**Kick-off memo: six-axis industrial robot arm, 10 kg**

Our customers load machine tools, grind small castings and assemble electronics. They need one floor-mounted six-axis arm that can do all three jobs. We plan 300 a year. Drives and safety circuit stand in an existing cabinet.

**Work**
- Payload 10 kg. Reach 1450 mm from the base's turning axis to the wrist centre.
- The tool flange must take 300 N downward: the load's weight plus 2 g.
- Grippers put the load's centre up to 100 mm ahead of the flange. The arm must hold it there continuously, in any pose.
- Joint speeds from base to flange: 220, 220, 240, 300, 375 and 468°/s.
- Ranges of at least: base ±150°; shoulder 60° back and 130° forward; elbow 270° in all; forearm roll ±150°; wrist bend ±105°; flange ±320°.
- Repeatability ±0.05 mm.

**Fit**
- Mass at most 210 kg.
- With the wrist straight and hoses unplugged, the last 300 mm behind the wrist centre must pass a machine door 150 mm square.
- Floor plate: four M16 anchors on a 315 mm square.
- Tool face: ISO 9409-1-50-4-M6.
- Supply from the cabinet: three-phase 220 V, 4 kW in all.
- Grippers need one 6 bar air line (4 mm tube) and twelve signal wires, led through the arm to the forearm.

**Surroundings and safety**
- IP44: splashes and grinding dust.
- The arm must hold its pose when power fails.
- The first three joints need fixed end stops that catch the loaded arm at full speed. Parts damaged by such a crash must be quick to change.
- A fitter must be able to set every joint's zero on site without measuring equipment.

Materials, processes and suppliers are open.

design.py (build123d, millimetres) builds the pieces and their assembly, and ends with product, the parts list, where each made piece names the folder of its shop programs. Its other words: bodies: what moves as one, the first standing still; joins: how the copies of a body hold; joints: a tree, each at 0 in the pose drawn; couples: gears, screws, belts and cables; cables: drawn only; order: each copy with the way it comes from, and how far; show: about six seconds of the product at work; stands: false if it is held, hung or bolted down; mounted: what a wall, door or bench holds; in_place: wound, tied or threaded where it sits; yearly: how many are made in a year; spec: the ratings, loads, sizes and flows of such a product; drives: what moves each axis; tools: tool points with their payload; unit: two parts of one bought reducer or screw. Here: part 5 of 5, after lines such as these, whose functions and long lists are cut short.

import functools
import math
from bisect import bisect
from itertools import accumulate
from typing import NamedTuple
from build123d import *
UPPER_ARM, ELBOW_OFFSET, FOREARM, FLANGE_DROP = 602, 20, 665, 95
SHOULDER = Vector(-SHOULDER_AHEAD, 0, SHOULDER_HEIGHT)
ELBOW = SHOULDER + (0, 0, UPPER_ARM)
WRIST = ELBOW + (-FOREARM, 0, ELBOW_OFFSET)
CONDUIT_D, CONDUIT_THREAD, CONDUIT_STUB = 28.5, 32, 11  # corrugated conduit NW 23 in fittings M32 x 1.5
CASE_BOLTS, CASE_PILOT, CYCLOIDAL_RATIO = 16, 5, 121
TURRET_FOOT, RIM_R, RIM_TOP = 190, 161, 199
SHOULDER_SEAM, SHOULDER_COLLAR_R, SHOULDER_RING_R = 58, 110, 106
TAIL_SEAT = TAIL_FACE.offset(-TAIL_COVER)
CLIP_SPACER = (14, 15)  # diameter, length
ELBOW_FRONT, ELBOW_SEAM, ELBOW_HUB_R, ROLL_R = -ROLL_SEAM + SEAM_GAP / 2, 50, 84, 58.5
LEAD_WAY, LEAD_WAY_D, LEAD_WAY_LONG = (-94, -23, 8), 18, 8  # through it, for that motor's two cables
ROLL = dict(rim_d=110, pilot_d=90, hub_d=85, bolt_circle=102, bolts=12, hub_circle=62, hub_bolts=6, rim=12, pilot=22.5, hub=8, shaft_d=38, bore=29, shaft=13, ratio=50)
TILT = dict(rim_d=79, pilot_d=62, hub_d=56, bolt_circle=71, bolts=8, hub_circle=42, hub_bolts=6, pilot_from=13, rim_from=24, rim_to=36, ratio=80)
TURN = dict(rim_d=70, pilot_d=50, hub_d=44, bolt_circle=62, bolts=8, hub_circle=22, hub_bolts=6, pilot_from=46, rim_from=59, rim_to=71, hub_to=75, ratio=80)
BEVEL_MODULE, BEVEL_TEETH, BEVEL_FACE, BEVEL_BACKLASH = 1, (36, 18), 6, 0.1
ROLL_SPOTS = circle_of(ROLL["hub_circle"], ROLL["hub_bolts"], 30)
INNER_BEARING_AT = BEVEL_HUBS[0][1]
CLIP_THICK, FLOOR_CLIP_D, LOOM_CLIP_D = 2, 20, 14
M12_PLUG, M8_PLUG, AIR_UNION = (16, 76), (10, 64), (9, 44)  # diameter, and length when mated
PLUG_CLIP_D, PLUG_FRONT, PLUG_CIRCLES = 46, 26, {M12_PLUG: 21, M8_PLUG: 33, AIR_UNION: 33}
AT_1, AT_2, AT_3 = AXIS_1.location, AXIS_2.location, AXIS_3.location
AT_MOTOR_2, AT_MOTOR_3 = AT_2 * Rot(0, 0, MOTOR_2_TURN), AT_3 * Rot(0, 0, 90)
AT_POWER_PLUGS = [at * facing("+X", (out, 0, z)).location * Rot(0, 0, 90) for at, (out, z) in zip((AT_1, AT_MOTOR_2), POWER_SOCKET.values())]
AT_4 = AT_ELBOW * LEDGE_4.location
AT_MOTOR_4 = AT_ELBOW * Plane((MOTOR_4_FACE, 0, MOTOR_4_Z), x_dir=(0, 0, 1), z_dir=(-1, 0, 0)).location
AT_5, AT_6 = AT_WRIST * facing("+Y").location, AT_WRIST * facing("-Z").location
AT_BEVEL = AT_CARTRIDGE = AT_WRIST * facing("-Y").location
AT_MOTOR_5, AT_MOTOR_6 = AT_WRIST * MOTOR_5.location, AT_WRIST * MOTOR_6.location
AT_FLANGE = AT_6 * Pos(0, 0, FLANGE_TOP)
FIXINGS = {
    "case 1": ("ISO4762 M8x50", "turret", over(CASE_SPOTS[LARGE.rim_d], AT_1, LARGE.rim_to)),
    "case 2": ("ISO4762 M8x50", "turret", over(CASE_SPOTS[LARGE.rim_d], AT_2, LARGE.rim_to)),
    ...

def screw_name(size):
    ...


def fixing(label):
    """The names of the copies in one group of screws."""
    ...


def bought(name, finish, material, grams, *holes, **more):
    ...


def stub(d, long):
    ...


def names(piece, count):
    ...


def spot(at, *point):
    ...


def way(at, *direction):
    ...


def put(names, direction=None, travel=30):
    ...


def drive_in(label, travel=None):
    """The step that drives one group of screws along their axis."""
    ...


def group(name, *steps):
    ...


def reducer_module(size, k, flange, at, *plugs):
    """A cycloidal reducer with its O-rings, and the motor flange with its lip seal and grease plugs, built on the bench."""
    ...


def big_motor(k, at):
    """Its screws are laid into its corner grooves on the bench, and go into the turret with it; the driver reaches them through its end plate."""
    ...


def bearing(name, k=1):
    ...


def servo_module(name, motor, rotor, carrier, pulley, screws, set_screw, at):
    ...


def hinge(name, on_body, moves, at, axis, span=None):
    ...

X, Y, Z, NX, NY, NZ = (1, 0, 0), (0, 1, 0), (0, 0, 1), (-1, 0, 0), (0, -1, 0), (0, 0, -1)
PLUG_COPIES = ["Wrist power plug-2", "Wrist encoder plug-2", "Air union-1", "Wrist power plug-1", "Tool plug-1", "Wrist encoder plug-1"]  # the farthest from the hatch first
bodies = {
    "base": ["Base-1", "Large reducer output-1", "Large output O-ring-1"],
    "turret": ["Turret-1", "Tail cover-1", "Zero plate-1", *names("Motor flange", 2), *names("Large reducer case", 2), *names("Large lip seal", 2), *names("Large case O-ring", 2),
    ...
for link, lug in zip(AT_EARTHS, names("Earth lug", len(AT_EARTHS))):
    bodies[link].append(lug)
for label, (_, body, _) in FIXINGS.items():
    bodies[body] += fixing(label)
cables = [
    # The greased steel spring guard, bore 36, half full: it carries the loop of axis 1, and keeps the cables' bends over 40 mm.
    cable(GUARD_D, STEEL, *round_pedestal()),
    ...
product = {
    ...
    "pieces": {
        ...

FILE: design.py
        "Conduit gland": bought("locking conduit gland M32 x 1.5 for NW 23, sealed, holds 250 N", "#c8cacd plastic", "PA6", 22, stubs=stub(CONDUIT_THREAD, CONDUIT_STUB)),
        **{f"{name} clip": bought(f"cable clip {d}, for M6", "black plastic", "PA6", 4) for name, d in (("Cable", FLOOR_CLIP_D), ("Plug", PLUG_CLIP_D), ("Small", LOOM_CLIP_D))},
        "Clip insert": bought(f"slit rubber insert {PLUG_CLIP_D}, with three ways of {M12_PLUG[0]}, two of {M8_PLUG[0]} and one of {AIR_UNION[0]}", "black rubber", "rubber NBR", 15),
        "Clip spacer": bought("spacer sleeve 6.6 x {} x {}".format(*CLIP_SPACER), "aluminium", "aluminium", 3),
        "Grommet": bought(f"split grommet {LEAD_WAY_D}, for two cables", "black rubber", "rubber NBR", 3),
        "Earth lug": bought("toothed ring terminal M6, 1.5 to 4 mm2", "copper", "copper", 3),
        **{screw_name(size): {"bought": size} for size, _, _ in FIXINGS.values()},
        **{screw_name(size): {"bought": size, "finish": "zinc steel"} for size, _, _ in map(FIXINGS.get, ("tail cover", "elbow cover", "long cover", "motor 3", "output 2", "output 3", "arm clips"))},
    },
    "bodies": bodies,
    "joins": [
        ["Large lip seal-1", "Motor flange-1", "press"], ["Large lip seal-2", "Motor flange-2", "press"], ["Small lip seal-1", "Elbow motor flange-1", "press"],
        ["Bevel lip seal-1", "Bevel cartridge-1", "press"], ["Grommet-1", "Elbow housing-1", "press"], ["Buffer dowel-1", "Elbow housing-1", "press"],
        ["Hose cap-1", "Small clip-1", "clamp"], ["Clip insert-1", "Plug clip-1", "clamp"], *([plug, "Clip insert-1", "press"] for plug in PLUG_COPIES),
        # The plugs are pushed home and held by their coupling nuts
        ["Straight plug-1", "Motor 1-1", "press"], ["Angled plug-1", "Motor 2-1", "press"],
        ["Pilot bearing inner-1", "Tilt shaft-1", "press"], ["Tilt bearing outer-1", "Wrist body-1", "press"], ["Wrist bearing inner-1", "Bevel cartridge-1", "press"],
        *([inner, "Bevel shaft-1", "press"] for inner in names("Shaft bearing inner", 2)), ["Pinion bearing inner-1", "Turn wave generator-1", "press"],
    ],
    # The ranges are the controller's. Within a degree past them the turret's finger meets the stop block, the upper arm's low lug a stop dog, and the elbow's buffer the arm's top lug.
    "joints": [
        hinge("axis 1", "base", "turret", (0, 0, TURRET_FOOT), Z, [-170, 170]),
        hinge("axis 2", "turret", "upper arm", SHOULDER + (0, SHOULDER_SEAM, 0), Y, [-150, 70]),
        hinge("axis 3", "upper arm", "elbow", ELBOW + (0, ELBOW_SEAM, 0), Y, [-70, 240]),
        hinge("axis 4", "elbow", "forearm", spot(AT_4), NX, [-170, 170]),
        hinge("axis 5", "forearm", "wrist", WRIST, Y, [-30, 210]),
        hinge("axis 6", "wrist", "flange", spot(AT_FLANGE), NZ, [-360, 360]),
        hinge("motor 1", "turret", "rotor 1", spot(AT_1), Z),
        hinge("motor 2", "turret", "rotor 2", spot(AT_2), Y),
        hinge("motor 3", "elbow", "rotor 3", spot(AT_3), Y),
        hinge("motor 4", "elbow", "rotor 4", spot(AT_MOTOR_4), NX),
        hinge("motor 5", "forearm", "rotor 5", spot(AT_MOTOR_5), Y),
        hinge("motor 6", "forearm", "rotor 6", spot(AT_MOTOR_6), Y),
        hinge("wave 4", "elbow", "wave 4", spot(AT_4), NX),
        hinge("wave 5", "forearm", "wave 5", spot(AT_5, 0, 0, TILT["pilot_from"]), Y),
        # The bevel shaft runs in the forearm's cartridge. Its angle is counted from the wrist, as its teeth see it; motor 6 turns 1.6 x axis 5 on top
        hinge("bevel", "wrist", "bevel", spot(AT_BEVEL, 0, 0, INNER_BEARING_AT), Y),
        hinge("wave 6", "wrist", "wave 6", spot(AT_6, 0, 0, TURN["pilot_from"]), NZ),
    ],
    "couples": [
        {"follows": "motor 1", "drive": "axis 1", "ratio": -CYCLOIDAL_RATIO, "between": ["Large input gear-1", "Large reducer output-1"], "unit": True},
        {"follows": "motor 2", "drive": "axis 2", "ratio": CYCLOIDAL_RATIO, "between": ["Large input gear-2", "Large reducer output-2"], "unit": True},
        {"follows": "motor 3", "drive": "axis 3", "ratio": -CYCLOIDAL_RATIO, "between": ["Small input gear-1", "Small reducer output-1"], "unit": True},
        {"follows": "wave 4", "drive": "axis 4", "ratio": -ROLL["ratio"], "between": ["Roll wave generator-1", "Roll reducer output-1"], "unit": True},
        {"follows": "motor 4", "drive": "wave 4", "between": ["Pulley 14-1", "Hollow pulley-1"], "belt": "Roll belt-1"},
        # Reducer 5 turns its case round its standing hub, which adds one to its ratio.
        {"follows": "wave 5", "drive": "axis 5", "ratio": TILT["ratio"] + 1, "between": ["Tilt wave generator-1", "Tilt reducer case-1"], "unit": True},
        {"follows": "motor 5", "drive": "wave 5", "between": ["Pulley 32-1", "Pulley 32-2"], "belt": "Tilt belt-1"},
        {"follows": "wave 6", "drive": "axis 6", "ratio": -TURN["ratio"], "between": ["Turn wave generator-1", "Turn reducer output-1"], "unit": True},
        {"follows": "bevel", "drive": "wave 6", "ratio": BEVEL_TEETH[1] / BEVEL_TEETH[0], "between": ["Bevel wheel-1", "Bevel pinion-1"]},
        {"follows": "motor 6", "drive": "bevel", "between": ["Pulley 20-1", "Pulley 32-3"], "belt": "Turn belt-1"},
    ],
    # Each rating is the lower of the reducer's and of motor torque x ratio x efficiency: 0.8 (axes 1 to 3), 0.55 (the sealed hollow unit of axis 4), 0.65 (axes 5 and 6).
    # The brakes hold 12, 12, 3.2, 0.48, 1.27 and 0.32 N m at the motors: 1450, 1450, 390, 48, 103 and 20 N m at the axes.
    "drives": [
        {"joint": "axis 1", "by": ["Motor 1-1", "Motor 1 rotor-1"], "rated": 412, "peak": 1029, "speed": 220, "brake": True},
        {"joint": "axis 2", "by": ["Motor 2-1", "Motor 2 rotor-1"], "rated": 412, "peak": 1029, "speed": 220, "brake": True},
        {"joint": "axis 3", "by": ["Motor 3-1", "Motor 3 rotor-1"], "rated": 167, "peak": 412, "speed": 240, "brake": True},
        {"joint": "axis 4", "by": ["Motor 4-1", "Motor 4 rotor-1"], "rated": 26, "peak": 79, "speed": 300, "brake": True},
        {"joint": "axis 5", "by": ["Motor 5-1", "Motor 5 rotor-1"], "rated": 29, "peak": 56, "speed": 375, "brake": True},
        {"joint": "axis 6", "by": ["Wrist motor-1", "Wrist motor rotor-1"], "rated": 10, "peak": 30, "speed": 468, "brake": True, "with": "axis 5"},
    ],
    "tools": [{"on": "Tool flange-1", "at": list(WRIST - (0, 0, FLANGE_DROP)), "payload_kg": 10}],
    "cables": cables,
    "order": [
        # Turret, with the drives of axes 1 and 2. An input gear comes with its reducer, but goes in and out on its motor's shaft
        *reducer_module("Large", 1, "Motor flange-1", AT_1, "fill 1", "vent 1"),
        *reducer_module("Large", 2, "Motor flange-2", AT_2, "fill 2", "vent 2"),
        big_motor(1, AT_1), big_motor(2, AT_MOTOR_2),
        group("turret", put("Turret-1"), put("@Large reducer 1", NZ, 90), drive_in("case 1"), put("@Large reducer 2", Y, 110), drive_in("case 2"),
              *({"put": [name], "path": [[0, 0, 16], [-30, -50 * side, 0], [0, 0, 300]]} for side, *pair in zip((1, -1), names("Cable clip", 2), fixing("floor clips")) for name in pair),
              *({"put": [name], "path": [[0, 0, 16], [-40, 0, 0], [0, 0, 300]]} for name in ("Earth lug-2", *fixing("turret earth"))),
              {"put": ["@motor 1"], "path": [[0, 0, 40], [6, 0, 0], [0, 0, 300]]}, put("Seal washer-1", NZ, 15), drive_in("gear 1"),
              put("@motor 2", NY, 210), put("Seal washer-2", Y, 15), drive_in("gear 2"),
              put("Straight plug-1", NX, 12), put("Angled plug-1", way(AT_POWER_PLUGS[1]), 12),
              put("Conduit gland-1", Y, 40), put("Harness clip-2", NZ, 50), drive_in("guard clip")),
        # The harness is led through the turret on the bench. Its loop is laid into the open drum, and clipped there, while the turret hangs over it.
        put("Base-1"), put("Grease fitting-1", NZ, 140), put("Stop block-1", Z, 25), drive_in("stop block"),
        put(["Harness clip-1", "Small clip-1", "Earth lug-1"], Z, 200), {"put": ["Hose cap-1"], "path": [[-21, 0, 0], [0, 0, 200]]}, drive_in("base clips"), drive_in("base earth"),
        put("@turret", Z, 80), drive_in("output 1"),
        # Upper arm
        put(names("Stop dog", 2), Y, 20), drive_in("stop dogs"), put("Upper arm-1", Y, 90), put("Earth lug-5", Y, 130), drive_in("upper arm earth"),
        put(names("Washer M14", 6), Y, 20), drive_in("output 2"), put("Zero plate-1", Z, 30), drive_in("zero plate"),
        # Elbow, with the drives of axes 3 and 4
        *reducer_module("Small", 1, "Elbow motor flange-1", AT_3),
        group("roll reducer", put(["Roll reducer case-1", "Roll reducer output-1", "Roll wave generator-1"]), put("Hollow pulley-1", X, 20), drive_in("hollow pulley")),
        servo_module("motor 4", "Motor 4-1", "Motor 4 rotor-1", "Motor bracket-1", "Pulley 14-1", "motor 4", "pulley 4", AT_MOTOR_4),
        group("elbow", put("Elbow housing-1"), put("@Small reducer 1", Y, 110), drive_in("case 3"), drive_in("grease 3"),
              put(["Motor 3-1", "Motor 3 rotor-1"], NY, 80), drive_in("motor 3", 150), put("Seal washer-3", Y, 15), drive_in("gear 3"),
              {"put": ["Grommet-1"], "path": [[-14, 0, 0], [0, 30, 0], [-40, 0, 0], [0, 80, 0]]},
              put("Buffer dowel-1", Y, 20), put("Elbow buffer-1", Y, 20), drive_in("buffer"), put("@roll reducer", NX, 80), drive_in("case 4"),
              # The belt is slipped over both pulleys while the bracket is slid up in its slots
              {"put": ["@motor 4"], "path": [[13, 0, 0], [0, 0, 18], [0, 110, 0]]}, {"put": ["Roll belt-1"], "in_place": "wound"}, drive_in("bracket", 95)),
        put("@elbow", NY, 60), put(names("Washer M10", 6), Y, 20), drive_in("output 3"), drive_in("grease 2"),
        # Wrist. Each bearing is pressed home by its tight ring; a sleeve over the bevel shaft's flat guards the seal's lip.
        # While the pinion's bearing is pressed on, the input shaft of reducer 6 stands on an 8 mm anvil through the output's port, which is plugged afterwards.
        group("turn reducer", put(["Turn reducer case-1", "Turn reducer output-1", "Turn wave generator-1"]), put(bearing("Pinion"), Z, 30), put("Pinion shim-1", Z, 25),
              put("Bevel pinion-1", Z, 25), drive_in("bevel pinion"), drive_in("port 6")),
        group("wrist", put("Wrist body-1"), put(bearing("Tilt"), Y, 40), put("@turn reducer", NZ, 65), drive_in("case 6"), put("Tool flange-1", NZ, 20), drive_in("output 6"),
              put(["Tilt reducer case-1", "Tilt reducer output-1", "Tilt wave generator-1"], Y, 40), drive_in("case 5"), drive_in("gear room")),
        group("tilt shaft", put("Tilt shaft-1"), put(bearing("Pilot"), Y, 30)),
        group("bevel shaft", put("Bevel shaft-1"), put(bearing("Shaft"), Y, 25), put("Bevel wheel-1", Y, 20), drive_in("bevel wheel")),
        group("cartridge", put("Bevel cartridge-1"), put("Bevel lip seal-1", NY, 20), put(bearing("Wrist"), Y, 20), put("@bevel shaft", Y, 55), put(bearing("Shaft", 2), NY, 25)),
        servo_module("motor 5", "Motor 5-1", "Motor 5 rotor-1", "Tilt motor plate-1", "Pulley 32-1", "motor 5", "pulley 5", AT_MOTOR_5),
        servo_module("motor 6", "Wrist motor-1", "Wrist motor rotor-1", "Motor plate-1", "Pulley 20-1", "motor 6", "pulley 6", AT_MOTOR_6),
        # The forearm is built, wired and zeroed on the bench, and goes on and comes off as a unit.
        group("forearm", put("Forearm-1"), {"put": ["Small clip-2"], "path": [[0, 5, 0], [0, 0, 30], [0, 100, 0]]}, drive_in("loom clip", 100),
              put("Signal socket-1", Z, 25), drive_in("socket"), put("Air feed-1", Z, 15), put(names("Air fitting", 6), Z, 15), put("Air elbow-1", Z, 15),
              put("@wrist", (-0.5, 0, -0.866), 130), put("@tilt shaft", Y, 45), drive_in("output 5"), put("Pulley 32-2", Y, 20), drive_in("tilt pulley", 32),
              put("Washer M3-1", NY, 60), drive_in("tilt shaft", 70), put("Earth lug-4", Y, 20), drive_in("forearm earth", 25),
              put("Cartridge shim-1", NY, 20), put("@cartridge", NY, 60), drive_in("cartridge"), put("Pulley 32-3", NY, 20), drive_in("bevel pulley", 32),
              put("@motor 5", Y, 120), put("@motor 6", NY, 120), put("Tilt belt-1", Y, 20), put("Turn belt-1", NY, 20), drive_in("plate 5"), drive_in("plate 6"),
              put("Short cover-1", NY, 20), drive_in("short cover", 20)),
        # Its six screws go in through the service window, and a cranked ring spanner draws them tight through it. Each brings its captive washer, which is listed before it
        put("Cable tube-1", NX, 90), put("@forearm", NX, 25),
        *({"put": [name], "path": [[-32, 0, 0], [0, -u, -v], [0, 80, 0]]} for *pair, (u, v) in zip(names("Washer M6", 6), fixing("output 4"), ROLL_SPOTS) for name in pair),
        # Harness fittings and covers. The wrist's plugs are passed back through axis 4 one by one, mated at the hatch, and clipped; the clips are drawn closed
        put("Conduit clip-1", Y, 20), drive_in("turret clip"), put(names("Clip spacer", 2), Y, 20), put(["Conduit clip-2", "Conduit clip-3"], Y, 20), drive_in("arm clips"),
        put("Earth lug-3", Y, 100), put("Earth lug-6", Y, 100), drive_in("elbow earth", 100),
        {"put": ["Plug clip-1"], "path": [[0, 12, 0], [39, 0, 0], [0, 0, -25], [0, 100, 0]]}, drive_in("plug clip", 100),
        {"put": ["Clip insert-1"], "path": [[-16, 0, 0], [0, 15, 0], [0, 0, -20], [0, 100, 0]]},
        *({"put": [name], "path": [[-58, 0, 0], [0, 36, -22], [0, 70, 0]]} for name in PLUG_COPIES),
        put("Elbow cover-1", Y, 20), drive_in("elbow cover"), put("Conduit gland-2", Y, 30),
        put("Long cover-1", Y, 20), drive_in("long cover", 20),
        put("Tail cover-1", TAIL_SEAT.z_dir, 20), drive_in("tail cover", 20),
        group("connector plate", put("Connector plate-1"), put(["Connector housing-1", "Connector hood-1"], X, 30), put(["Signal housing-1", "Signal hood-1"], X, 30), drive_in("connectors", 40),
              put("Air inlet-1", X, 25), put(names("Board spacer", 4), NX, 10), put("Battery board-1", NX, 10), drive_in("board")),
        put("Plate gasket-1", X, 10), put("@connector plate", X, 40), drive_in("plate"),
    ],
    "show": [
        {"move": {"axis 1": 55, "axis 2": -35, "axis 3": 5, "axis 5": 30}, "seconds": 1.2},
        {"move": {"axis 2": -55, "axis 3": 10, "axis 5": 45, "axis 6": 90}, "seconds": 0.8},
        {"move": {"axis 1": 0, "axis 2": 10, "axis 3": 15, "axis 4": 90, "axis 5": 120, "axis 6": -90}, "seconds": 1.3},
        {"move": {"axis 1": -60, "axis 2": -30, "axis 3": 30, "axis 4": 0, "axis 5": 90, "axis 6": 180}, "seconds": 1.4},
        {"move": {"axis 1": 0, "axis 2": 0, "axis 3": 0, "axis 4": 0, "axis 5": 0, "axis 6": 0}, "seconds": 1.3},
    ],
    "stands": False,
    "mounted": ["Base-1"],
    # Motors and plugs are tight in themselves and the board is varnished; turret and base drain what the windows let in.
    # The load is the payload at 2 g on top of its weight.
    "spec": {"grams": 190000, "volts": 220, "watts": 4000, "ip": 44, "mates": [["Tool flange-1", "PCD 50"], ["Base-1", "holes 315"]],
             "loads": [{"on": "Tool flange-1", "newtons": 300, "way": list(NZ), "at": list(WRIST - (0, 0, FLANGE_DROP))}]},
}
